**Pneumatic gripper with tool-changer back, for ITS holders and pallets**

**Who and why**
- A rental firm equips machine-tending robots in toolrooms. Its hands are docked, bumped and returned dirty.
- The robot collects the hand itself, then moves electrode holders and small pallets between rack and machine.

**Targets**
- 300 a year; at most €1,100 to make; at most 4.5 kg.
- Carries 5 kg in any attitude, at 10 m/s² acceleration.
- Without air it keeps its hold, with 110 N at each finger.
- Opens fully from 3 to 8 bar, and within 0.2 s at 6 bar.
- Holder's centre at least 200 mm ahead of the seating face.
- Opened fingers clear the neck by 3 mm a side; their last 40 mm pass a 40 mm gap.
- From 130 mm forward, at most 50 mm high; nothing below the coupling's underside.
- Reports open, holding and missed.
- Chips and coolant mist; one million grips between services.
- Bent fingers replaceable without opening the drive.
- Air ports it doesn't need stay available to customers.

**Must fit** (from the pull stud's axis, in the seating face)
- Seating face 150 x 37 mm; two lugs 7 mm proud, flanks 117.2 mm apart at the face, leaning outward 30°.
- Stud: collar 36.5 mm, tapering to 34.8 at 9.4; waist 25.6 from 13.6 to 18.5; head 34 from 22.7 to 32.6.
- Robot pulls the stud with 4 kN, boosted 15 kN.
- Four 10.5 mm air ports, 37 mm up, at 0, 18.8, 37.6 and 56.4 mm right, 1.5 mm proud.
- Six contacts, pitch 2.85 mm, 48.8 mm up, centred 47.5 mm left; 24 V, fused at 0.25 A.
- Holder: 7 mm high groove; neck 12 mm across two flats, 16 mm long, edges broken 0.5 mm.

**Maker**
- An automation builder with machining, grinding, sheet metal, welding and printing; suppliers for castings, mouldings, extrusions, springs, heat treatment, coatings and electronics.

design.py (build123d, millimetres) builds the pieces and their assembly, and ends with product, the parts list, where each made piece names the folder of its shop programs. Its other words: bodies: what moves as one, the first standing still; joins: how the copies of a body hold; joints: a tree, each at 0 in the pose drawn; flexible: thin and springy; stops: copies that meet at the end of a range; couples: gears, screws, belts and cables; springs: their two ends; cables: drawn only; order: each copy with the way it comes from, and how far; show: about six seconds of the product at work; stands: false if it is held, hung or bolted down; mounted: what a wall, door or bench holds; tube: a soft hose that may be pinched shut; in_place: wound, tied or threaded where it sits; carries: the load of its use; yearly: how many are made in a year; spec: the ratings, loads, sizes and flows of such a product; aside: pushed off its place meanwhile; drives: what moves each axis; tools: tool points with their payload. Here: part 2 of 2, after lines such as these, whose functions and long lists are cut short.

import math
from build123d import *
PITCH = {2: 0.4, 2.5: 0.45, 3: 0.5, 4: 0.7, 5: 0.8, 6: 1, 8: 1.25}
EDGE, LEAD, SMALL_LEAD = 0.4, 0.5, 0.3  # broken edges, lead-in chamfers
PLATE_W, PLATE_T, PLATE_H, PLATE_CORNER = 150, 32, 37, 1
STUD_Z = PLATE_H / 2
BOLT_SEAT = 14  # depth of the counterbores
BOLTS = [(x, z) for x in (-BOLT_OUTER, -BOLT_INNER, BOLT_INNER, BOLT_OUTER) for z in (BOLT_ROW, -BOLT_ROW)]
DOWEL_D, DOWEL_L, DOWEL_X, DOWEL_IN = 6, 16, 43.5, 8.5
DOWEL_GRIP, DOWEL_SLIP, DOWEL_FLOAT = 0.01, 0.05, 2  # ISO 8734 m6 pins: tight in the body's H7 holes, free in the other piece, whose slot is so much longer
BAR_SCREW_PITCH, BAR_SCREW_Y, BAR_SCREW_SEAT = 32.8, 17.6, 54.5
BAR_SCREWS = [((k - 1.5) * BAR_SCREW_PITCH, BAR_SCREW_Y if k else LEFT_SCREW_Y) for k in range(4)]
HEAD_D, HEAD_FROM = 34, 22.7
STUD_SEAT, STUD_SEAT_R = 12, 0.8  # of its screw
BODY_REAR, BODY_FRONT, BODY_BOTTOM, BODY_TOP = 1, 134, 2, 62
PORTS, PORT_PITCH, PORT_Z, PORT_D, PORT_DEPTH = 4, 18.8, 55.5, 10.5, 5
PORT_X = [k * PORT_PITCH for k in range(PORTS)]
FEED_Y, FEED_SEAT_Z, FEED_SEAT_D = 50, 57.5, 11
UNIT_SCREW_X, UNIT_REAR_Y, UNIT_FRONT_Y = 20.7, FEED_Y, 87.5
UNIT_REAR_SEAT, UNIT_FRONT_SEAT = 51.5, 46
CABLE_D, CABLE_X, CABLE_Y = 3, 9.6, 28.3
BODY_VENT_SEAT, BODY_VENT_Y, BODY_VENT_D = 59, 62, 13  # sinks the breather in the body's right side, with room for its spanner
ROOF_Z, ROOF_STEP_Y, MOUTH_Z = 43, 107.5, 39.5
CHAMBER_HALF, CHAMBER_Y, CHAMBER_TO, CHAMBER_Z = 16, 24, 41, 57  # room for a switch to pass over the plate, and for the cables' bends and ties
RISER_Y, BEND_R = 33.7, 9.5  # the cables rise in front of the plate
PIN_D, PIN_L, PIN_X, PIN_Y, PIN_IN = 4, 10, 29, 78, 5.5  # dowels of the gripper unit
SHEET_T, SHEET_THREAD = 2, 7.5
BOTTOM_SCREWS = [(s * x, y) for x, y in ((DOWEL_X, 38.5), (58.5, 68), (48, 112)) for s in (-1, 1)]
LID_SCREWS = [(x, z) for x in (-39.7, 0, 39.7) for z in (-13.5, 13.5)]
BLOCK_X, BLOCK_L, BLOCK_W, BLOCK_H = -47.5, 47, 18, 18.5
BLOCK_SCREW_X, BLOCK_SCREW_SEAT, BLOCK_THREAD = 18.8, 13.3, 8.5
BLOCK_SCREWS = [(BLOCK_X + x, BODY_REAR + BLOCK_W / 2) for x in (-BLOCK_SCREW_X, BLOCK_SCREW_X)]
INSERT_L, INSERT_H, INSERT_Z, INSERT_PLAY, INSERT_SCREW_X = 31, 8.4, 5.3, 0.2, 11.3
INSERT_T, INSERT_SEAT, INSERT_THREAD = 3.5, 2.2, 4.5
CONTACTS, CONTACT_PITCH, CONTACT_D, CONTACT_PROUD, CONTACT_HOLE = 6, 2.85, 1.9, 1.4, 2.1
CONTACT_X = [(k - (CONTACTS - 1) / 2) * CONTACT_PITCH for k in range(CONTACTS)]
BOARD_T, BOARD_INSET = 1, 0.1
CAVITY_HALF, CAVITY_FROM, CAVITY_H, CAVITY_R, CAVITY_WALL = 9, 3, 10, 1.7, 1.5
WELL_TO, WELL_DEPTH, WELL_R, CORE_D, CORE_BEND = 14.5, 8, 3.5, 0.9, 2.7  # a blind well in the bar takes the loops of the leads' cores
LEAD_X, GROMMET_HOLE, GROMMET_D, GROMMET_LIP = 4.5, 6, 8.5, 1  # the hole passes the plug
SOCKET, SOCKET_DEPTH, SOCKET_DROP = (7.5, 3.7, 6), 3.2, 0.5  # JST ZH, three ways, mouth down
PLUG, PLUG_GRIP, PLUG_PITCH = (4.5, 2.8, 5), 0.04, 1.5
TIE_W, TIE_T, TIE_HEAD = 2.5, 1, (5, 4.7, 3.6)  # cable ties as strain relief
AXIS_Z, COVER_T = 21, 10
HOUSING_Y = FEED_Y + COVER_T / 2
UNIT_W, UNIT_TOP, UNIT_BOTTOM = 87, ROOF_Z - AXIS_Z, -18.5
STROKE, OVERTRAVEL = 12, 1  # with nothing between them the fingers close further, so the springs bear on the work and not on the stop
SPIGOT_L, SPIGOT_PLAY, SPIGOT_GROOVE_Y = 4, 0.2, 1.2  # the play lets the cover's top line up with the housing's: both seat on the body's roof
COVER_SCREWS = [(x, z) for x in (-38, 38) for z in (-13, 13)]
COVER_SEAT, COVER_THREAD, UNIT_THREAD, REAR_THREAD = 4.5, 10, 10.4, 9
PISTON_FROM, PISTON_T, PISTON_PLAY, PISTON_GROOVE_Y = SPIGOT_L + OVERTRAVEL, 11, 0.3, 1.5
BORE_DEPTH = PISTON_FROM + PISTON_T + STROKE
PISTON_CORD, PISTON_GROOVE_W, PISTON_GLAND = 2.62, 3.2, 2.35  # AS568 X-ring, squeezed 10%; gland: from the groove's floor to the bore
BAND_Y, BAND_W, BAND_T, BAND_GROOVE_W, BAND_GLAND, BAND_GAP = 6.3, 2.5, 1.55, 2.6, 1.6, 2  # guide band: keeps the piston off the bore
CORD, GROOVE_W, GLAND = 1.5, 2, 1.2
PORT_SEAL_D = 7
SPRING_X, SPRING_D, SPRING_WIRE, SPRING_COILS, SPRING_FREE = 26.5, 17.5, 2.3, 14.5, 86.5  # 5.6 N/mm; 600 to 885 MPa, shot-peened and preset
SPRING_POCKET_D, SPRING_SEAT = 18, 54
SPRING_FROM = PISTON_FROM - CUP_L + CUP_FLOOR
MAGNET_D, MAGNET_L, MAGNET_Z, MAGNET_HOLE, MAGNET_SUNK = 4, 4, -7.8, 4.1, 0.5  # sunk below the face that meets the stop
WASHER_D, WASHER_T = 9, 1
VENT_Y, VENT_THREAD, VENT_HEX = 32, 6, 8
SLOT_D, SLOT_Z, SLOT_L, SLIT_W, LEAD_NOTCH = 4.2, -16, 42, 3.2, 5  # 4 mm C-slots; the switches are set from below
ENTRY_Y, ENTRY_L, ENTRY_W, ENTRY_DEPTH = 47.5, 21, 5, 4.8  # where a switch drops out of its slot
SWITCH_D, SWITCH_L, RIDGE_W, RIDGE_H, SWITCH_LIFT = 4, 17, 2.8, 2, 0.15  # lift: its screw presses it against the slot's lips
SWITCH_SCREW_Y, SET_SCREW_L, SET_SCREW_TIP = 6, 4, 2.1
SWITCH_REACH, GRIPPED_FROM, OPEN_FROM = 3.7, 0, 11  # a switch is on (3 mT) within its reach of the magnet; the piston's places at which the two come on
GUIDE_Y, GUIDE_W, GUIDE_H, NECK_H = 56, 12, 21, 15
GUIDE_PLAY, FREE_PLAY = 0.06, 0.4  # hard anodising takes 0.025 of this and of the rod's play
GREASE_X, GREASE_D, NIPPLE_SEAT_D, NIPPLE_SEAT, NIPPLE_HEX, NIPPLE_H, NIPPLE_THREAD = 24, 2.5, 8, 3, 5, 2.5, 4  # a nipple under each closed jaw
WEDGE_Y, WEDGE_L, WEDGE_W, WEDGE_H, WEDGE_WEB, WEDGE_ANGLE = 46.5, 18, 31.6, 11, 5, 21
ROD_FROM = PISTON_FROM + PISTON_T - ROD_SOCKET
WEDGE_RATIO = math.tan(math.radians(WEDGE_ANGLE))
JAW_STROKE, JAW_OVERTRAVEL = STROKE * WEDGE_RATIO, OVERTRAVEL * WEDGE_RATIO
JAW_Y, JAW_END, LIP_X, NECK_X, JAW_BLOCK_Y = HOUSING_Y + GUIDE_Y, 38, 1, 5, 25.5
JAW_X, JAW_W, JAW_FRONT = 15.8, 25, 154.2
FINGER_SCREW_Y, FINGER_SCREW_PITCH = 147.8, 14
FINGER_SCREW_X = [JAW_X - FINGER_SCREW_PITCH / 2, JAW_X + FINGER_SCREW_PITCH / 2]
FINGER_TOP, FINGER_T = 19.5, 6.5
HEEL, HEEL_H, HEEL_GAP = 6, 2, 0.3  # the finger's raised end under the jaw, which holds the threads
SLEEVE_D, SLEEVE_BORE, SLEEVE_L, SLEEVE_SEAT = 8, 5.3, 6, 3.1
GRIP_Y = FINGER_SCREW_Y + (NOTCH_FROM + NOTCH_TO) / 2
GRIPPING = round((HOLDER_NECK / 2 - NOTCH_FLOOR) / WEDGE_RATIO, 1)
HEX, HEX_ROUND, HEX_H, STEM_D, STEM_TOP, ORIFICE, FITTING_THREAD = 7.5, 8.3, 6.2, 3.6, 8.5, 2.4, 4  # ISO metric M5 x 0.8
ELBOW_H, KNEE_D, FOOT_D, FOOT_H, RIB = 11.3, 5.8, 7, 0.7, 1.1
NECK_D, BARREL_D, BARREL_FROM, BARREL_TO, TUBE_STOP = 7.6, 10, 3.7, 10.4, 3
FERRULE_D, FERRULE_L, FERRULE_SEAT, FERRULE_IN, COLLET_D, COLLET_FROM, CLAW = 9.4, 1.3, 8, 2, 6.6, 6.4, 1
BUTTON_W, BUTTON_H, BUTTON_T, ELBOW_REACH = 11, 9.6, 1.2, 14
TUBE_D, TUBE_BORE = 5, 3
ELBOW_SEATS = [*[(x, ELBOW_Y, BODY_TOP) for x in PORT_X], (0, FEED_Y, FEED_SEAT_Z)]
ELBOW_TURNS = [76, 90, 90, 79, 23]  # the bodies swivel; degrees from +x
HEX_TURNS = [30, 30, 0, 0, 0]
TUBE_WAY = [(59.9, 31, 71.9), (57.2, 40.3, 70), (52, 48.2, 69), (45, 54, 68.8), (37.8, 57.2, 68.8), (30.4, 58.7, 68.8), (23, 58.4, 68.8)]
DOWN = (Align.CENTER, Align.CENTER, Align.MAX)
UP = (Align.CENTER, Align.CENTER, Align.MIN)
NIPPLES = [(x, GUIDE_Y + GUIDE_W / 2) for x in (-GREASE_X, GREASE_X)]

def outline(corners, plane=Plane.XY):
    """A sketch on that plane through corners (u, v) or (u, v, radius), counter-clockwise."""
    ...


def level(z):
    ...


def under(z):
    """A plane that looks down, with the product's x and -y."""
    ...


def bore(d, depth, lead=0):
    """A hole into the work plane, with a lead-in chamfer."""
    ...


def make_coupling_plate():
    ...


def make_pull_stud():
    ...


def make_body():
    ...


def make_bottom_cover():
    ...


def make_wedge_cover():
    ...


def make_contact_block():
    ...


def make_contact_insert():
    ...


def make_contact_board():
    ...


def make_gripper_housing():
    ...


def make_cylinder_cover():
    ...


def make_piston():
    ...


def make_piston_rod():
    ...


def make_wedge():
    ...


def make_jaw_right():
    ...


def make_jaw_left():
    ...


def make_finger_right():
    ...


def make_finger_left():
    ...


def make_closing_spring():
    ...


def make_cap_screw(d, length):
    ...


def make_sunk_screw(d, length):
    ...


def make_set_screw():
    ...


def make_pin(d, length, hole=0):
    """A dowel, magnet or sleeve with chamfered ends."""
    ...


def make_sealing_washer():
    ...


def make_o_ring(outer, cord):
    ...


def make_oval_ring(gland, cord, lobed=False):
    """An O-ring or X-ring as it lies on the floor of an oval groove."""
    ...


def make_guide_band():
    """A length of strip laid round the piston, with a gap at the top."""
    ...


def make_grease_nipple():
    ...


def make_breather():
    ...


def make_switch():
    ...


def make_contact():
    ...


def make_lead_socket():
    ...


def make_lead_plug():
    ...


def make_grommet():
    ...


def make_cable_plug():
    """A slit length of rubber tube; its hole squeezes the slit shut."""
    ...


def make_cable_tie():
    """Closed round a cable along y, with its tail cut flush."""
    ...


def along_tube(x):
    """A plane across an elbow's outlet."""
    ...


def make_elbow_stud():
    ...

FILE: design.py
def make_elbow_body():
    rib_r = KNEE_D / 2 + 0.6
    with BuildPart() as body:
        with Locations((0, 0, HEX_H)):
            Cylinder(FOOT_D / 2, FOOT_H, align=UP)
            Cylinder(KNEE_D / 2, ELBOW_H - HEX_H, align=UP)
        with Locations((0, 0, ELBOW_H)):
            Sphere(KNEE_D / 2)
        with Locations(along_tube(LEAD)):
            Cylinder(NECK_D / 2, BARREL_FROM, align=UP)
        with Locations(along_tube(BARREL_FROM)):
            Cylinder(BARREL_D / 2, BARREL_TO - BARREL_FROM, align=UP)
        # Ribs over the knee and along both sides
        top = ELBOW_H + BARREL_D / 2 - 0.1
        extrude(outline([(-rib_r + 0.1, HEX_H), (0, HEX_H), (0, ELBOW_H), (BARREL_FROM, ELBOW_H), (BARREL_FROM, top), (LEAD, top - 0.4), (-rib_r + 0.1, ELBOW_H + 2.2, 2.5)], Plane.XZ), amount=RIB / 2, both=True)
        extrude(outline([(0, -rib_r), (BARREL_FROM, ELBOW_H - top), (BARREL_FROM, top - ELBOW_H), (0, rib_r)], level(ELBOW_H)), amount=RIB / 2, both=True)
        with Locations(under(HEX_H)):
            bore(STEM_D, STEM_TOP - HEX_H)
            bore(ORIFICE, ELBOW_H - HEX_H + 1.5)
        with Locations(along_tube(BARREL_TO)):
            bore(FERRULE_SEAT, BARREL_TO - COLLET_FROM)
            bore(TUBE_D, BARREL_TO - TUBE_STOP)
            bore(ORIFICE - 0.2, BARREL_TO)
    return body.part


def make_elbow_ferrule():
    with BuildPart() as ferrule:
        with Locations(along_tube(BARREL_TO)):
            Cylinder(FERRULE_D / 2, FERRULE_L, align=UP)
            Cylinder(FERRULE_SEAT / 2, FERRULE_IN, align=DOWN)
            Hole(COLLET_D / 2)
    return ferrule.part


def make_elbow_button():
    with BuildPart() as button:
        with BuildSketch(along_tube(ELBOW_REACH)):
            SlotOverall(BUTTON_W, BUTTON_H)
        extrude(amount=-BUTTON_T)
        chamfer(button.faces().sort_by(Axis.X)[-1].edges(), SMALL_LEAD)
        with Locations(along_tube(BARREL_TO - FERRULE_IN)):
            Cylinder(COLLET_D / 2, ELBOW_REACH - BARREL_TO + FERRULE_IN, align=UP)
            Cone(COLLET_D / 2, COLLET_D / 2 + CLAW / 2, CLAW, align=DOWN)  # catches behind the ferrule
            Hole(TUBE_D / 2)
    return button.part


ELBOWS = [Pos(seat) * Rot(0, 0, turn) for seat, turn in zip(ELBOW_SEATS, ELBOW_TURNS)]


def make_air_tube():
    start, end = ([(place * Pos(x, 0, ELBOW_H)).position for x in (TUBE_STOP, ELBOW_REACH)] for place in ELBOWS[-2:])
    with BuildPart() as tube:
        with BuildLine() as path:
            first = Line(*start)
            last = Line(end[1], end[0])
            Spline(start[1], *TUBE_WAY, end[1], tangents=(first % 1, last % 0))
        with BuildSketch(Plane(start[0], z_dir=first % 0)):
            Circle(TUBE_D / 2)
            Circle(TUBE_BORE / 2, mode=Mode.SUBTRACT)
        sweep(path=path.wire())
    return tube.part


# Places
FORWARD, BACKWARD, UPSIDE_DOWN = Rot(-90, 0, 0), Rot(90, 0, 0), Rot(180, 0, 0)  # where a part's +z then points
PISTON_Y = HOUSING_Y + PISTON_FROM
ROD_Y = HOUSING_Y + ROD_FROM
INSERT_AT_Z = BODY_TOP + INSERT_Z
BOARD_Y = BODY_REAR + INSERT_T
SOCKET_Y, SOCKET_Z = BOARD_Y + BOARD_T + SOCKET[1] / 2, INSERT_AT_Z + SOCKET[2] / 2 - SOCKET_DROP
PLUG_Z = SOCKET_Z - SOCKET[2] + SOCKET_DEPTH
TIE_Y = BODY_REAR + BLOCK_W - CAVITY_WALL - GROMMET_LIP - TIE_HEAD[1] / 2
JACKET_END = TIE_Y - TIE_W / 2 - LEAD
SWITCH_Z = AXIS_Z + SLOT_Z - SWITCH_LIFT
MAGNET_Y = PISTON_Y + PISTON_T - MAGNET_SUNK - MAGNET_L / 2
SWITCHES = [(-CABLE_X, MAGNET_Y + GRIPPED_FROM + SWITCH_REACH), (CABLE_X, MAGNET_Y + OPEN_FROM + SWITCH_REACH)]  # gripped, open
FINGER_SCREWS = [(s * x, FINGER_SCREW_Y) for s in (1, -1) for x in FINGER_SCREW_X]

if __name__ == "__main__":
    bolt, bar_screw = make_cap_screw(8, 30), make_cap_screw(6, 25)
    rear_screw, front_screw = make_cap_screw(5, 16), make_cap_screw(5, 12)
    block_screw, cylinder_screw, insert_screw = make_cap_screw(4, 20), make_cap_screw(4, 14), make_cap_screw(2, 6)
    cover_screw, finger_screw, set_screw = make_sunk_screw(2.5, 8), make_sunk_screw(5, 16), make_set_screw()
    pin, nipple = make_pin(PIN_D + DOWEL_GRIP, PIN_L), make_grease_nipple()
    breather, cable_plug = make_breather(), make_cable_plug()
    magnet, sleeve = make_pin(MAGNET_D, MAGNET_L), make_pin(SLEEVE_D, SLEEVE_L, SLEEVE_BORE)
    spring, switch, contact = make_closing_spring(), make_switch(), make_contact()
    socket, plug, grommet, tie = make_lead_socket(), make_lead_plug(), make_grommet(), make_cable_tie()
    elbow_stud, elbow_body, ferrule, button = make_elbow_stud(), make_elbow_body(), make_elbow_ferrule(), make_elbow_button()
    assembly = Compound(children=[
        Pos(0, 0, 0) * make_body(),  # Body-1
        Pos(0, 0, STUD_Z) * make_coupling_plate(),  # Coupling plate-1
        Pos(0, 0, STUD_Z) * BACKWARD * make_pull_stud(),  # Pull stud-1
        *[Pos(x, BOLT_SEAT, STUD_Z + z) * BACKWARD * bolt for x, z in BOLTS],  # Coupling screw
        Pos(0, -STUD_SEAT, STUD_Z) * BACKWARD * bolt,  # Coupling screw-9
        Pos(DOWEL_X, PLATE_T - DOWEL_L / 2, STUD_Z) * FORWARD * make_pin(DOWEL_D + DOWEL_GRIP, DOWEL_L),  # Plate dowel-1
        *[Pos(x, y, BAR_SCREW_SEAT) * bar_screw for x, y in BAR_SCREWS],  # Bar screw
        Pos(0, 0, BODY_BOTTOM) * Rot(0, 180, 0) * make_bottom_cover(),  # Bottom cover-1
        *[Pos(x, y, 0) * UPSIDE_DOWN * cover_screw for x, y in BOTTOM_SCREWS],  # Cover screw
        Pos(0, HOUSING_Y, AXIS_Z) * make_gripper_housing(),  # Gripper housing-1
        Pos(0, HOUSING_Y, AXIS_Z) * make_cylinder_cover(),  # Cylinder cover-1
        Pos(0, HOUSING_Y + SPIGOT_GROOVE_Y + GROOVE_W / 2, AXIS_Z) * FORWARD * make_oval_ring(GLAND, CORD),  # Cover seal-1
        *[Pos(x, HOUSING_Y - COVER_T + COVER_SEAT, AXIS_Z + z) * BACKWARD * cylinder_screw for x, z in COVER_SCREWS],  # Cylinder screw
        Pos(0, FEED_Y, ROOF_Z - GLAND + CORD / 2) * make_o_ring(PORT_SEAL_D, CORD),  # Port seal-1
        *[Pos(x, y, AXIS_Z) * Rot(0, 90, 0) * breather for x, y in ((UNIT_W / 2, HOUSING_Y + VENT_Y), (BODY_VENT_SEAT, BODY_VENT_Y))],  # Breather
        *[Pos(x, HOUSING_Y + y, AXIS_Z + UNIT_BOTTOM + NIPPLE_SEAT) * UPSIDE_DOWN * nipple for x, y in NIPPLES],  # Grease nipple
        Pos(0, BODY_FRONT - SHEET_T, AXIS_Z) * Rot(90, 180, 0) * make_wedge_cover(),  # Wedge cover-1
        *[Pos(x, BODY_FRONT, AXIS_Z + z) * FORWARD * cover_screw for x, z in LID_SCREWS],  # Cover screw
        *[Pos(x, PIN_Y, ROOF_Z - PIN_L / 2) * pin for x in (-PIN_X, PIN_X)],  # Unit dowel
        *[Pos(x, UNIT_REAR_Y, UNIT_REAR_SEAT) * rear_screw for x in (-UNIT_SCREW_X, UNIT_SCREW_X)],  # Rear unit screw
        *[Pos(x, UNIT_FRONT_Y, UNIT_FRONT_SEAT) * front_screw for x in (-UNIT_SCREW_X, UNIT_SCREW_X)],  # Front unit screw
        Pos(0, PISTON_Y, AXIS_Z) * make_piston(),  # Piston-1
        Pos(0, PISTON_Y + PISTON_GROOVE_Y + PISTON_GROOVE_W / 2, AXIS_Z) * FORWARD * make_oval_ring(PISTON_GLAND, PISTON_CORD, lobed=True),  # Piston seal-1
        Pos(0, PISTON_Y + BAND_Y + BAND_GROOVE_W / 2, AXIS_Z) * FORWARD * make_guide_band(),  # Guide band-1
        *[Pos(x, MAGNET_Y - MAGNET_L / 2, AXIS_Z + MAGNET_Z) * FORWARD * magnet for x in (-CABLE_X, CABLE_X)],  # Magnet
        Pos(0, ROD_Y, AXIS_Z) * FORWARD * make_piston_rod(),  # Piston rod-1
        Pos(0, PISTON_Y, AXIS_Z) * BACKWARD * make_sealing_washer(),  # Sealing washer-1
        Pos(0, PISTON_Y - WASHER_T, AXIS_Z) * BACKWARD * make_cap_screw(5, 55),  # Piston screw-1
        *[Pos(x, HOUSING_Y + SPRING_FROM, AXIS_Z) * FORWARD * spring for x in (-SPRING_X, SPRING_X)],  # Closing spring
        Pos(0, HOUSING_Y + WEDGE_Y, AXIS_Z) * make_wedge(),  # Wedge-1
        Pos(0, JAW_Y, AXIS_Z) * make_jaw_right(),  # Jaw right-1
        Pos(0, JAW_Y, AXIS_Z) * make_jaw_left(),  # Jaw left-1
        Pos(0, FINGER_SCREW_Y, FINGER_TOP) * make_finger_right(),  # Finger right-1
        Pos(0, FINGER_SCREW_Y, FINGER_TOP) * make_finger_left(),  # Finger left-1
        *[Pos(x, y, FINGER_TOP + HEEL_H - SLEEVE_SEAT) * sleeve for x, y in FINGER_SCREWS],  # Centring sleeve
        *[Pos(x, y, AXIS_Z + (NECK_H - GUIDE_PLAY) / 2) * finger_screw for x, y in FINGER_SCREWS],  # Finger screw
        *[Pos(x, y, SWITCH_Z) * Rot(0, 180, 0) * switch for x, y in SWITCHES],  # Magnetic switch
        *[Pos(x, y + SWITCH_SCREW_Y, SWITCH_Z + SET_SCREW_TIP - SET_SCREW_L) * UPSIDE_DOWN * set_screw for x, y in SWITCHES],  # Switch screw
        Pos(BLOCK_X, BODY_REAR, BODY_TOP) * make_contact_block(),  # Contact block-1
        *[Pos(x, y, BODY_TOP + BLOCK_SCREW_SEAT) * block_screw for x, y in BLOCK_SCREWS],  # Block screw
        Pos(BLOCK_X, BODY_REAR, INSERT_AT_Z) * BACKWARD * make_contact_insert(),  # Contact insert-1
        *[Pos(BLOCK_X + x, BODY_REAR + INSERT_SEAT, INSERT_AT_Z) * BACKWARD * insert_screw for x in (-INSERT_SCREW_X, INSERT_SCREW_X)],  # Insert screw
        Pos(BLOCK_X, BOARD_Y, INSERT_AT_Z) * FORWARD * make_contact_board(),  # Contact board-1
        *[Pos(BLOCK_X + x, BOARD_Y, INSERT_AT_Z) * BACKWARD * contact for x in CONTACT_X],  # Contact
        *[Pos(BLOCK_X + x, SOCKET_Y, SOCKET_Z) * Rot(0, 180, 0) * socket for x in (-LEAD_X, LEAD_X)],  # Lead socket
        *[Pos(BLOCK_X + x, SOCKET_Y, PLUG_Z) * Rot(0, 180, 0) * plug for x in (-LEAD_X, LEAD_X)],  # Lead plug
        *[Pos(BLOCK_X + x, BODY_REAR + BLOCK_W, INSERT_AT_Z) * FORWARD * grommet for x in (-LEAD_X, LEAD_X)],  # Grommet
        *[Pos(BLOCK_X + x, TIE_Y, INSERT_AT_Z) * tie for x in (-LEAD_X, LEAD_X)],  # Cable tie
        *[Pos(x, CABLE_Y, CHAMBER_Z - TIE_HEAD[1] / 2) * BACKWARD * tie for x in (-CABLE_X, CABLE_X)],  # Cable tie
        *[Pos(x, CABLE_Y, CHAMBER_Z) * cable_plug for x in (-CABLE_X, CABLE_X)],  # Cable plug
        *[Pos(seat) * Rot(0, 0, turn) * elbow_stud for seat, turn in zip(ELBOW_SEATS, HEX_TURNS)],  # Elbow stud
        *[place * elbow_body for place in ELBOWS],  # Elbow body
        *[place * ferrule for place in ELBOWS],  # Elbow ferrule
        *[place * button for place in ELBOWS],  # Elbow button
        Pos(0, 0, 0) * make_air_tube(),  # Air tube-1
    ])


def copies(name, *numbers):
    """Names of copies: the first so many, or from one number to another."""
    first, last = numbers if len(numbers) == 2 else (1, numbers[0])
    return [f"{name}-{k}" for k in range(first, last + 1)]


def step(names, way, travel):
    return {"put": names if isinstance(names, list) else [names], "from": way, "travel": travel}


def cap_screw(size):
    return {"bought": f"ISO4762 {size}", "material": "steel, class 12.9", "finish": "blackened steel"}


def male_thread(d, start, end):
    return [{"male": True, "d": d, "pitch": PITCH[d], "from": [0, 0, -start], "to": [0, 0, -end]}]


def switch_cable(switch_at, lead_x, way):
    """From a switch back under the unit, up in front of the plate and through the bar, over the top and into the contact block."""
    x, y = switch_at
    back, up = [0, -1, 0], [0, 0, 1]
    points = [([x, y - SWITCH_L / 2, SWITCH_Z], back), ([x, RISER_Y + BEND_R, SWITCH_Z], back), ([x, RISER_Y, SWITCH_Z + BEND_R], up), ([x, RISER_Y, PLATE_H - 1.5], up),
              ([x, CABLE_Y, CHAMBER_Z - TIE_HEAD[1]], up), ([x, CABLE_Y, BODY_TOP - 2], up), *way,
              ([BLOCK_X + lead_x, BODY_REAR + BLOCK_W + GROMMET_LIP, INSERT_AT_Z], back), ([BLOCK_X + lead_x, JACKET_END, INSERT_AT_Z], back)]
    return {"d": CABLE_D, "finish": "#e9e7dd plastic", "through": [["frame", at, heading] for at, heading in points]}


def core(lead_x, k, colour):
    """One of a lead's three cores, k = -1, 0 or 1: from the end of the jacket in a loop through the well, and up into the plug."""
    x, spread, low = BLOCK_X + lead_x + k * CORE_D, BLOCK_X + lead_x + k * PLUG_PITCH, BODY_TOP - WELL_DEPTH + CORE_D + CORE_BEND
    back, down, up = [0, -1, 0], [0, 0, -1], [0, 0, 1]
    points = [([x, JACKET_END, INSERT_AT_Z], back), ([x, JACKET_END - CORE_BEND, INSERT_AT_Z - CORE_BEND], down), ([spread, SOCKET_Y + 2 * CORE_BEND, low], down),
              ([spread, SOCKET_Y + CORE_BEND, low - CORE_BEND], back), ([spread, SOCKET_Y, low], up), ([spread, SOCKET_Y, PLUG_Z - PLUG[2]], up)]
    return {"d": CORE_D, "finish": f"{colour} plastic", "through": [["frame", at, heading] for at, heading in points]}


BLACK = "#454d57 anodised aluminium"
ELBOW = "miniature push-in elbow M5, 5 mm tube, swivelling, 10 bar"
FROM_REAR, FROM_FRONT, FROM_ABOVE, FROM_BELOW, FROM_RIGHT, FROM_LEFT = [0, -1, 0], [0, 1, 0], [0, 0, 1], [0, 0, -1], [1, 0, 0], [-1, 0, 0]

product = {
    "name": "Pneumatic pallet gripper with tool-changer plate",
    "yearly": 300,
    "pieces": {
        "Body": {"folder": "body", "material": "aluminium 6061-T6", "finish": BLACK},
        "Coupling plate": {"folder": "coupling_plate", "material": "stainless steel 420", "finish": "stainless steel"},
        "Pull stud": {"folder": "pull_stud", "material": "stainless steel 420", "finish": "stainless steel"},
        "Bottom cover": {"folder": "bottom_cover", "material": "aluminium 5052-H32", "finish": BLACK},
        "Gripper housing": {"folder": "gripper_housing", "material": "aluminium 6061-T6", "finish": "dark grey anodised aluminium"},
        "Cylinder cover": {"folder": "cylinder_cover", "material": "aluminium 6061-T6", "finish": "anodised aluminium"},
        "Wedge cover": {"folder": "wedge_cover", "material": "stainless steel 304", "finish": "stainless steel"},
        "Piston": {"folder": "piston", "material": "aluminium 6061-T6", "finish": "anodised aluminium"},
        "Piston rod": {"folder": "piston_rod", "material": "stainless steel 303", "finish": "stainless steel"},
        "Closing spring": {"folder": "closing_spring", "material": "spring steel", "finish": "spring steel"},
        "Wedge": {"folder": "wedge", "material": "case-hardening steel 16MnCr5", "finish": "ground steel"},
        "Jaw right": {"folder": "jaw_right", "material": "case-hardening steel 16MnCr5", "finish": "nickel"},
        "Jaw left": {"folder": "jaw_left", "material": "case-hardening steel 16MnCr5", "finish": "nickel"},
        "Finger right": {"folder": "finger_right", "material": "stainless steel 420", "finish": "stainless steel"},
        "Finger left": {"folder": "finger_left", "material": "stainless steel 420", "finish": "stainless steel"},
        "Contact block": {"folder": "contact_block", "material": "aluminium 6061-T6", "finish": BLACK},
        "Contact insert": {"folder": "contact_insert", "material": "acetal (POM)", "finish": "#30343a plastic"},
        "Contact board": {"folder": "contact_board", "material": "FR4", "finish": "green plastic"},
        # All screws from M4 up go in with removable thread locker
        "Coupling screw": cap_screw("M8x30"),
        "Bar screw": cap_screw("M6x25"),
        "Rear unit screw": cap_screw("M5x16"),
        "Front unit screw": cap_screw("M5x12"),
        "Piston screw": cap_screw("M5x55"),  # 4.5 N m, 5 kN: 140 MPa seat the copper washer, and the rod's 64 mm2 on the wedge bear 80 MPa
        "Block screw": cap_screw("M4x20"),
        "Cylinder screw": cap_screw("M4x14"),
        "Insert screw": cap_screw("M2x6"),
        "Cover screw": {"bought": "ISO10642 M2.5x8", "finish": "blackened steel"},
        "Switch screw": {"bought": "ISO4026 M2x4"},
        "Finger screw": {"bought": "countersunk socket screw DIN 7991 M5 x 16, class 12.9", "material": "steel", "finish": "blackened steel", "grams": 2.9, "threads": male_thread(5, 2.5, 16)},
        "Plate dowel": {"bought": "hardened dowel pin 6 m6 x 16, steel, ISO 8734", "material": "hardened steel, 60 HRC", "finish": "ground steel", "grams": 3.5},
        "Unit dowel": {"bought": "hardened dowel pin 4 m6 x 10, steel, ISO 8734", "material": "hardened steel, 60 HRC", "finish": "ground steel", "grams": 1},
        "Centring sleeve": {"bought": "centring sleeve 8 h6 x 5.3 x 6, hardened and ground", "material": "hardened steel, 58 HRC", "finish": "ground steel", "grams": 1.3},
        "Magnet": {"bought": "MAGNET 4x4"},
        "Piston seal": {"bought": "X-ring AS568-137, 52.07 x 2.62, NBR 70, in an oval groove", "material": "rubber NBR", "finish": "black rubber", "grams": 1.1},
        "Guide band": {"bought": "piston guide strip 2.5 x 1.55, carbon-filled PTFE, cut to length", "material": "PTFE", "finish": "dark grey plastic", "grams": 1.4, "flexible": True},
        "Cover seal": {"bought": "O-ring 55 x 1.5, NBR 70, in an oval groove", "material": "rubber NBR", "finish": "black rubber", "grams": 0.4},
        "Port seal": {"bought": "ORING 4x1.5", "material": "rubber NBR"},
        "Sealing washer": {"bought": "flat sealing ring DIN 7603 5 x 9 x 1, copper", "material": "copper", "finish": "copper", "grams": 0.4},
        "Breather": {"bought": "sintered bronze vent filter M5", "material": "bronze", "finish": "brass", "grams": 2, "threads": male_thread(5, 0, FITTING_THREAD)},
        "Grease nipple": {"bought": "funnel-type grease nipple M3, DIN 3405 A", "material": "brass", "finish": "nickel", "grams": 0.6, "threads": male_thread(3, 0, NIPPLE_THREAD)},
        "Magnetic switch": {"bought": "short magnetic cylinder sensor for 4 mm C-slot, 24 V DC, PNP, 100 mA, short-circuit proof, lead 3 x 0.14 mm2", "material": "PA6", "finish": "black plastic", "grams": 0.6,
                            "threads": [{"male": False, "d": 2, "pitch": PITCH[2], "from": [0, SWITCH_SCREW_Y, RIDGE_H], "to": [0, SWITCH_SCREW_Y, -SWITCH_D / 2]}]},
        "Contact": {"bought": "gold-plated target pin 1.9 x 4.9 for spring contacts, surface mount, 2 A", "material": "brass", "finish": "gold", "grams": 0.12},
        "Lead socket": {"bought": "JST ZH socket S3B-ZR-SM4A-TF, 3 ways, 1 A", "material": "PA6", "finish": "white plastic", "grams": 0.2},
        "Lead plug": {"bought": "JST ZH plug ZHR-3 with crimp contacts for AWG 28 to 26, 3 ways, 1 A", "material": "PBT", "finish": "white plastic", "grams": 0.1},
        "Grommet": {"bought": "thin-lipped cable grommet, hole 6, cable 3, panel 1.5", "material": "rubber", "finish": "black rubber", "grams": 0.19, "flexible": True},
        "Cable plug": {"bought": "rubber tube 5 x 3, NBR, cut 3 mm long and slit", "material": "rubber NBR", "finish": "black rubber", "grams": 0.04, "flexible": True},
        "Cable tie": {"bought": "cable tie 2.5 x 100, nylon, 80 N", "material": "PA66", "finish": "white plastic", "grams": 0.1, "flexible": True},
        "Elbow stud": {"bought": ELBOW, "material": "brass", "finish": "nickel", "grams": 2.6, "threads": male_thread(5, 0, FITTING_THREAD)},
        "Elbow body": {"bought": ELBOW, "material": "PBT", "finish": "black plastic", "grams": 0.8},
        "Elbow ferrule": {"bought": ELBOW, "material": "stainless steel", "finish": "stainless steel", "grams": 0.3},
        "Elbow button": {"bought": ELBOW, "material": "POM", "finish": "black plastic", "grams": 0.2},
        "Air tube": {"bought": "polyurethane air tube 5 x 3, 10 bar", "material": "TPU", "finish": "black plastic", "grams": 1.5, "flexible": True, "tube": TUBE_D},
    },
    "bodies": {
        "frame": ["Body-1"],
        "piston": ["Piston-1", "Piston seal-1", "Guide band-1", "Piston rod-1", "Sealing washer-1", "Piston screw-1", "Wedge-1", *copies("Magnet", 2)],
        "right jaw": ["Jaw right-1", "Finger right-1", *copies("Centring sleeve", 2), *copies("Finger screw", 2)],
        "left jaw": ["Jaw left-1", "Finger left-1", *copies("Centring sleeve", 3, 4), *copies("Finger screw", 3, 4)],
    },
    "joins": [
        *[[c, "Body-1", "press"] for c in ["Plate dowel-1", *copies("Unit dowel", 2), *copies("Cable plug", 2)]],
        *[[c, "Piston-1", "glue"] for c in copies("Magnet", 2)],
        *[[c, "Contact board-1", "solder"] for c in copies("Contact", CONTACTS) + copies("Lead socket", 2)],
        *[[a, b, "press"] for a, b in zip(copies("Lead plug", 2), copies("Lead socket", 2))],  # a friction lock that unplugs by hand
        *[[a, b, "press"] for a, b in zip(copies("Elbow ferrule", 5), copies("Elbow body", 5))],
        *[["Air tube-1", c, "press"] for c in copies("Elbow body", 4, 5)],  # the claws of each elbow's collet hold the tube
    ],
    "joints": [
        {"name": "piston", "type": "slide", "on": "frame", "moves": "piston", "at": [0, HOUSING_Y + BORE_DEPTH, AXIS_Z], "axis": [0, 1, 0], "range": [-OVERTRAVEL, STROKE]},
        {"name": "right jaw", "type": "slide", "on": "frame", "moves": "right jaw", "at": [JAW_X, JAW_Y + GUIDE_W / 2, AXIS_Z], "axis": [1, 0, 0], "range": [-JAW_OVERTRAVEL, JAW_STROKE]},
        {"name": "left jaw", "type": "slide", "on": "frame", "moves": "left jaw", "at": [-JAW_X, JAW_Y + GUIDE_W / 2, AXIS_Z], "axis": [-1, 0, 0], "range": [-JAW_OVERTRAVEL, JAW_STROKE]},
    ],
    "stops": [
        {"joint": "piston", "at": -OVERTRAVEL, "between": ["Piston-1", "Cylinder cover-1"]},
        {"joint": "piston", "at": STROKE, "between": ["Piston-1", "Gripper housing-1"]},
    ],
    "couples": [
        {"follows": "right jaw", "drive": "piston", "ratio": WEDGE_RATIO, "between": ["Jaw right-1", "Wedge-1"]},
        {"follows": "left jaw", "drive": "piston", "ratio": WEDGE_RATIO, "between": ["Jaw left-1", "Wedge-1"]},
    ],
    "springs": [{"copy": c, "from": ["frame", [x, HOUSING_Y + SPRING_SEAT, AXIS_Z]], "to": ["piston", [x, HOUSING_Y + SPRING_FROM, AXIS_Z]]}
                for c, x in zip(copies("Closing spring", 2), (-SPRING_X, SPRING_X))],
    # The drive only opens. 1816 mm2 give 545 N at 3 bar, 1090 N at 6 bar and 1453 N at 8 bar; fully open, the springs take 455 N of it and the seal about 40 N.
    # The springs grip, with 335 N on a holder's neck: 195 N at each notch with a friction of 0.1 in hooks and guide, 145 N with 0.15, and 128 N after the seal's drag.
    # Hooks, guide, rod, bore and seals are fitted with PTFE-filled NLGI 2 grease; the nipples get more of it every 1.5 million cycles.
    "drives": [{"joint": "piston", "by": ["Gripper housing-1", "Piston-1"], "rated": 590, "peak": 950, "speed": 200}],
    # The blades carry the load by their shape in the holder's groove; its neck lies between the ramps of the notches, which fix it along the fingers.
    "tools": [{"on": "Finger right-1", "at": [0, GRIP_Y, FINGER_TOP - FINGER_T / 2], "payload_kg": 5}],
    # Air: 3 to 8 bar from the robot's valve, through port 4, the tube and the roof to the piston; ports 1 to 3 are spare.
    # Supply: 24 V DC from the robot's half of the coupling, fused there at 0.25 A, through the six contacts and the contact board.
    # Contacts 1, 2, 3: 24 V, signal, 0 V of the switch "open", by socket 1 and its cable, to an input of the robot.
    # Contacts 4, 5, 6: 24 V, signal, 0 V of the switch "gripped", by socket 2 and its cable, to an input of the robot.
    # "Gripped" is off again on the last millimetre of the closing stroke: neither signal means that the fingers have closed on nothing.
    # The robot's stop circuit vents the cylinder, and the springs close the fingers.
    "cables": [
        switch_cable(SWITCHES[0], LEAD_X, [([-5.5, 30, 66], [0.8, 0.45, 0.4]), ([4.5, 35.5, 67], [0.75, 0.65, -0.1]), ([8.3, 46.5, 62.6], [-0.1, 1, -0.3]), ([1.5, 55.7, 61], [-1, 0.3, 0.1]),
                                           ([-11, 54.2, 63], [-1, -0.22, 0.1]), ([-25, 47.3, 64.5], [-0.78, -0.62, 0.05]), ([-35.3, 34, 66], [-0.55, -0.83, 0.08])]),
        switch_cable(SWITCHES[1], -LEAD_X, [([10.4, 32.5, 65.5], [0.2, 1, 0.3]), ([12.2, 46, 62.5], [0, 1, -0.3]), ([4, 58.5, 60], [-0.9, 0.45, 0]), ([-11.6, 58.8, 62], [-1, -0.2, 0.1]),
                                            ([-26.5, 50.5, 63], [-0.78, -0.62, 0.08]), ([-38.2, 35.6, 65.3], [-0.65, -0.76, 0.1])]),
        *[core(x, k, colour) for x in (-LEAD_X, LEAD_X) for k, colour in ((-1, "brown"), (0, "black"), (1, "blue"))],
    ],
    "order": [
        {"put": ["Body-1"]},
        step("Plate dowel-1", FROM_REAR, 45),
        step(copies("Unit dowel", 2), FROM_BELOW, 50),
        {"group": "piston", "steps": [{"put": ["Piston-1"]}, step(copies("Magnet", 2), FROM_FRONT, 10), step("Piston seal-1", FROM_REAR, 20), {"put": ["Guide band-1"], "in_place": "wound"}]},
        {"group": "cover", "steps": [{"put": ["Cylinder cover-1"]}, step("Cover seal-1", FROM_FRONT, 10)]},
        {"group": "unit", "steps": [
            {"put": ["Gripper housing-1"]},
            step("Jaw right-1", FROM_RIGHT, 50),
            step("Jaw left-1", FROM_LEFT, 50),
            # The jaws stand back to let the wedge in, close up on its hooks, and are drawn together as it goes home
            step("Wedge-1", FROM_FRONT, 60) | {"aside": {"Jaw right-1": [WEDGE_W / 2, 0, 0], "Jaw left-1": [-WEDGE_W / 2, 0, 0]}},
            step("Piston rod-1", FROM_REAR, 55),
            step(copies("Closing spring", 2), FROM_REAR, 60),
            step("@piston", FROM_REAR, 50),  # a press holds the springs' 320 N until the screw is in
            step("Sealing washer-1", FROM_REAR, 20),
            step("Piston screw-1", FROM_REAR, 70),
            step("@cover", FROM_REAR, 20),
            step(copies("Cylinder screw", 4), FROM_REAR, 25),  # tightened with the tops of cover and housing on one flat plate
            step("Wedge cover-1", FROM_BELOW, 40),
            step(copies("Cover screw", 7, 12), FROM_FRONT, 35),
            step("Breather-1", FROM_RIGHT, 15),
            step(copies("Grease nipple", 2), FROM_BELOW, 12),
            step("Port seal-1", FROM_ABOVE, 8)]},
        step("@unit", FROM_BELOW, 55),
        step(copies("Rear unit screw", 2) + copies("Front unit screw", 2), FROM_ABOVE, 35),
        # Switch, lead, grommet and plug are a harness, crimped and tested on the bench. The switch goes down through the bar and into its slot.
        *[{"put": [c], "path": [[0, HOUSING_Y + ENTRY_Y - y, 0], [0, 0, -12]]} for c, (x, y) in zip(copies("Magnetic switch", 2), SWITCHES)],
        step(copies("Switch screw", 2), FROM_BELOW, 10),
        step(copies("Cable tie", 3, 4), FROM_BELOW, 60),  # tied, or cut, below the hand, where the slack of the loops on top lets them come
        step(copies("Cable plug", 2), FROM_ABOVE, 10),  # opened at the slit and laid round the cables
        step("Coupling plate-1", FROM_REAR, 50),
        step(copies("Bar screw", 4), FROM_ABOVE, 40),  # snug, to seat the plate under the bar; tight after the coupling screws
        step(copies("Coupling screw", 8), FROM_REAR, 55),
        step("Pull stud-1", FROM_REAR, 20),
        step("Coupling screw-9", FROM_REAR, 55),
        step("Bottom cover-1", FROM_BELOW, 10),
        step(copies("Cover screw", 6), FROM_BELOW, 15),
        step("Breather-2", FROM_RIGHT, 15),  # then sealant goes into the gap round the wedge cover, also above its windows, and between bottom cover and plate
        step([c for part in ("stud", "body", "ferrule", "button") for c in copies(f"Elbow {part}", 5)], FROM_ABOVE, 25),
        {"put": ["Air tube-1"], "in_place": "threaded"},  # bent by hand and pushed into both elbows
        {"group": "board", "steps": [{"put": ["Contact board-1"]}, step(copies("Lead socket", 2), FROM_FRONT, 8), step(copies("Contact", CONTACTS), FROM_REAR, 8), step("Contact insert-1", FROM_REAR, 10)]},
        # The board is lacquered, and the insert bedded in silicone. Each plug passes its hole before the grommet is pushed in.
        {"group": "contacts", "steps": [
            {"put": ["Contact block-1"]},
            step(copies("Grommet", 2), FROM_FRONT, 8),
            step("@board", FROM_REAR, 15),
            step(copies("Insert screw", 2), FROM_REAR, 15),
            step(copies("Lead plug", 2), FROM_BELOW, 12),
            {"put": copies("Cable tie", 2), "in_place": "tied"}]},
        step("@contacts", FROM_ABOVE, 25),  # on flange sealant: the bar's face shuts the cavity all round
        step(copies("Block screw", 2), FROM_ABOVE, 30),
        {"group": "right finger", "steps": [{"put": ["Finger right-1"]}, step(copies("Centring sleeve", 2), FROM_ABOVE, 8)]},
        {"group": "left finger", "steps": [{"put": ["Finger left-1"]}, step(copies("Centring sleeve", 3, 4), FROM_ABOVE, 8)]},
        step("@right finger", FROM_BELOW, 25),
        step("@left finger", FROM_BELOW, 25),
        step(copies("Finger screw", 4), FROM_ABOVE, 25),
    ],
    "show": [
        {"move": {"piston": STROKE}, "seconds": 1},
        {"move": {"piston": STROKE}, "seconds": 0.6},
        {"move": {"piston": GRIPPING}, "seconds": 1},
        {"move": {"piston": GRIPPING}, "seconds": 1.2},
        {"move": {"piston": STROKE}, "seconds": 1},
        {"move": {"piston": 0}, "seconds": 1.2},
    ],
    "carries": [{"on": ["Finger right-1", "Finger left-1"], "newtons": 50}],
    "stands": False,
    "mounted": ["Coupling plate-1", "Pull stud-1"],
    "spec": {
        "size": [PLATE_W, 260, 80.5],
        "grams": 3800,
        "volts": 24,
        "flows": [{"of": "air", "bar": 6, "in": [PORT_X[-1], BODY_REAR, PORT_Z], "out": [0, FEED_Y, AXIS_Z], "bore": 2}],
        "work": [{"drive": "piston", "by": "spring", "out": "right jaw", "travel": 4.9, "newtons": 110, "rated": 335},  # the grip
                 {"drive": "piston", "by": "fluid", "out": "right jaw", "travel": 4.9, "newtons": 100, "rated": 1090}],  # opening, at 6 bar
        # 15 kN is the pull of a boosted coupling; the stud's M8 screw is tightened to 25 kN and yields at 40 kN
        "loads": [{"in": "Gripper housing-1", "bar": 8}, {"on": "Pull stud-1", "newtons": 15000, "way": FROM_REAR, "at": [0, -HEAD_FROM, STUD_Z]}],
    },
}
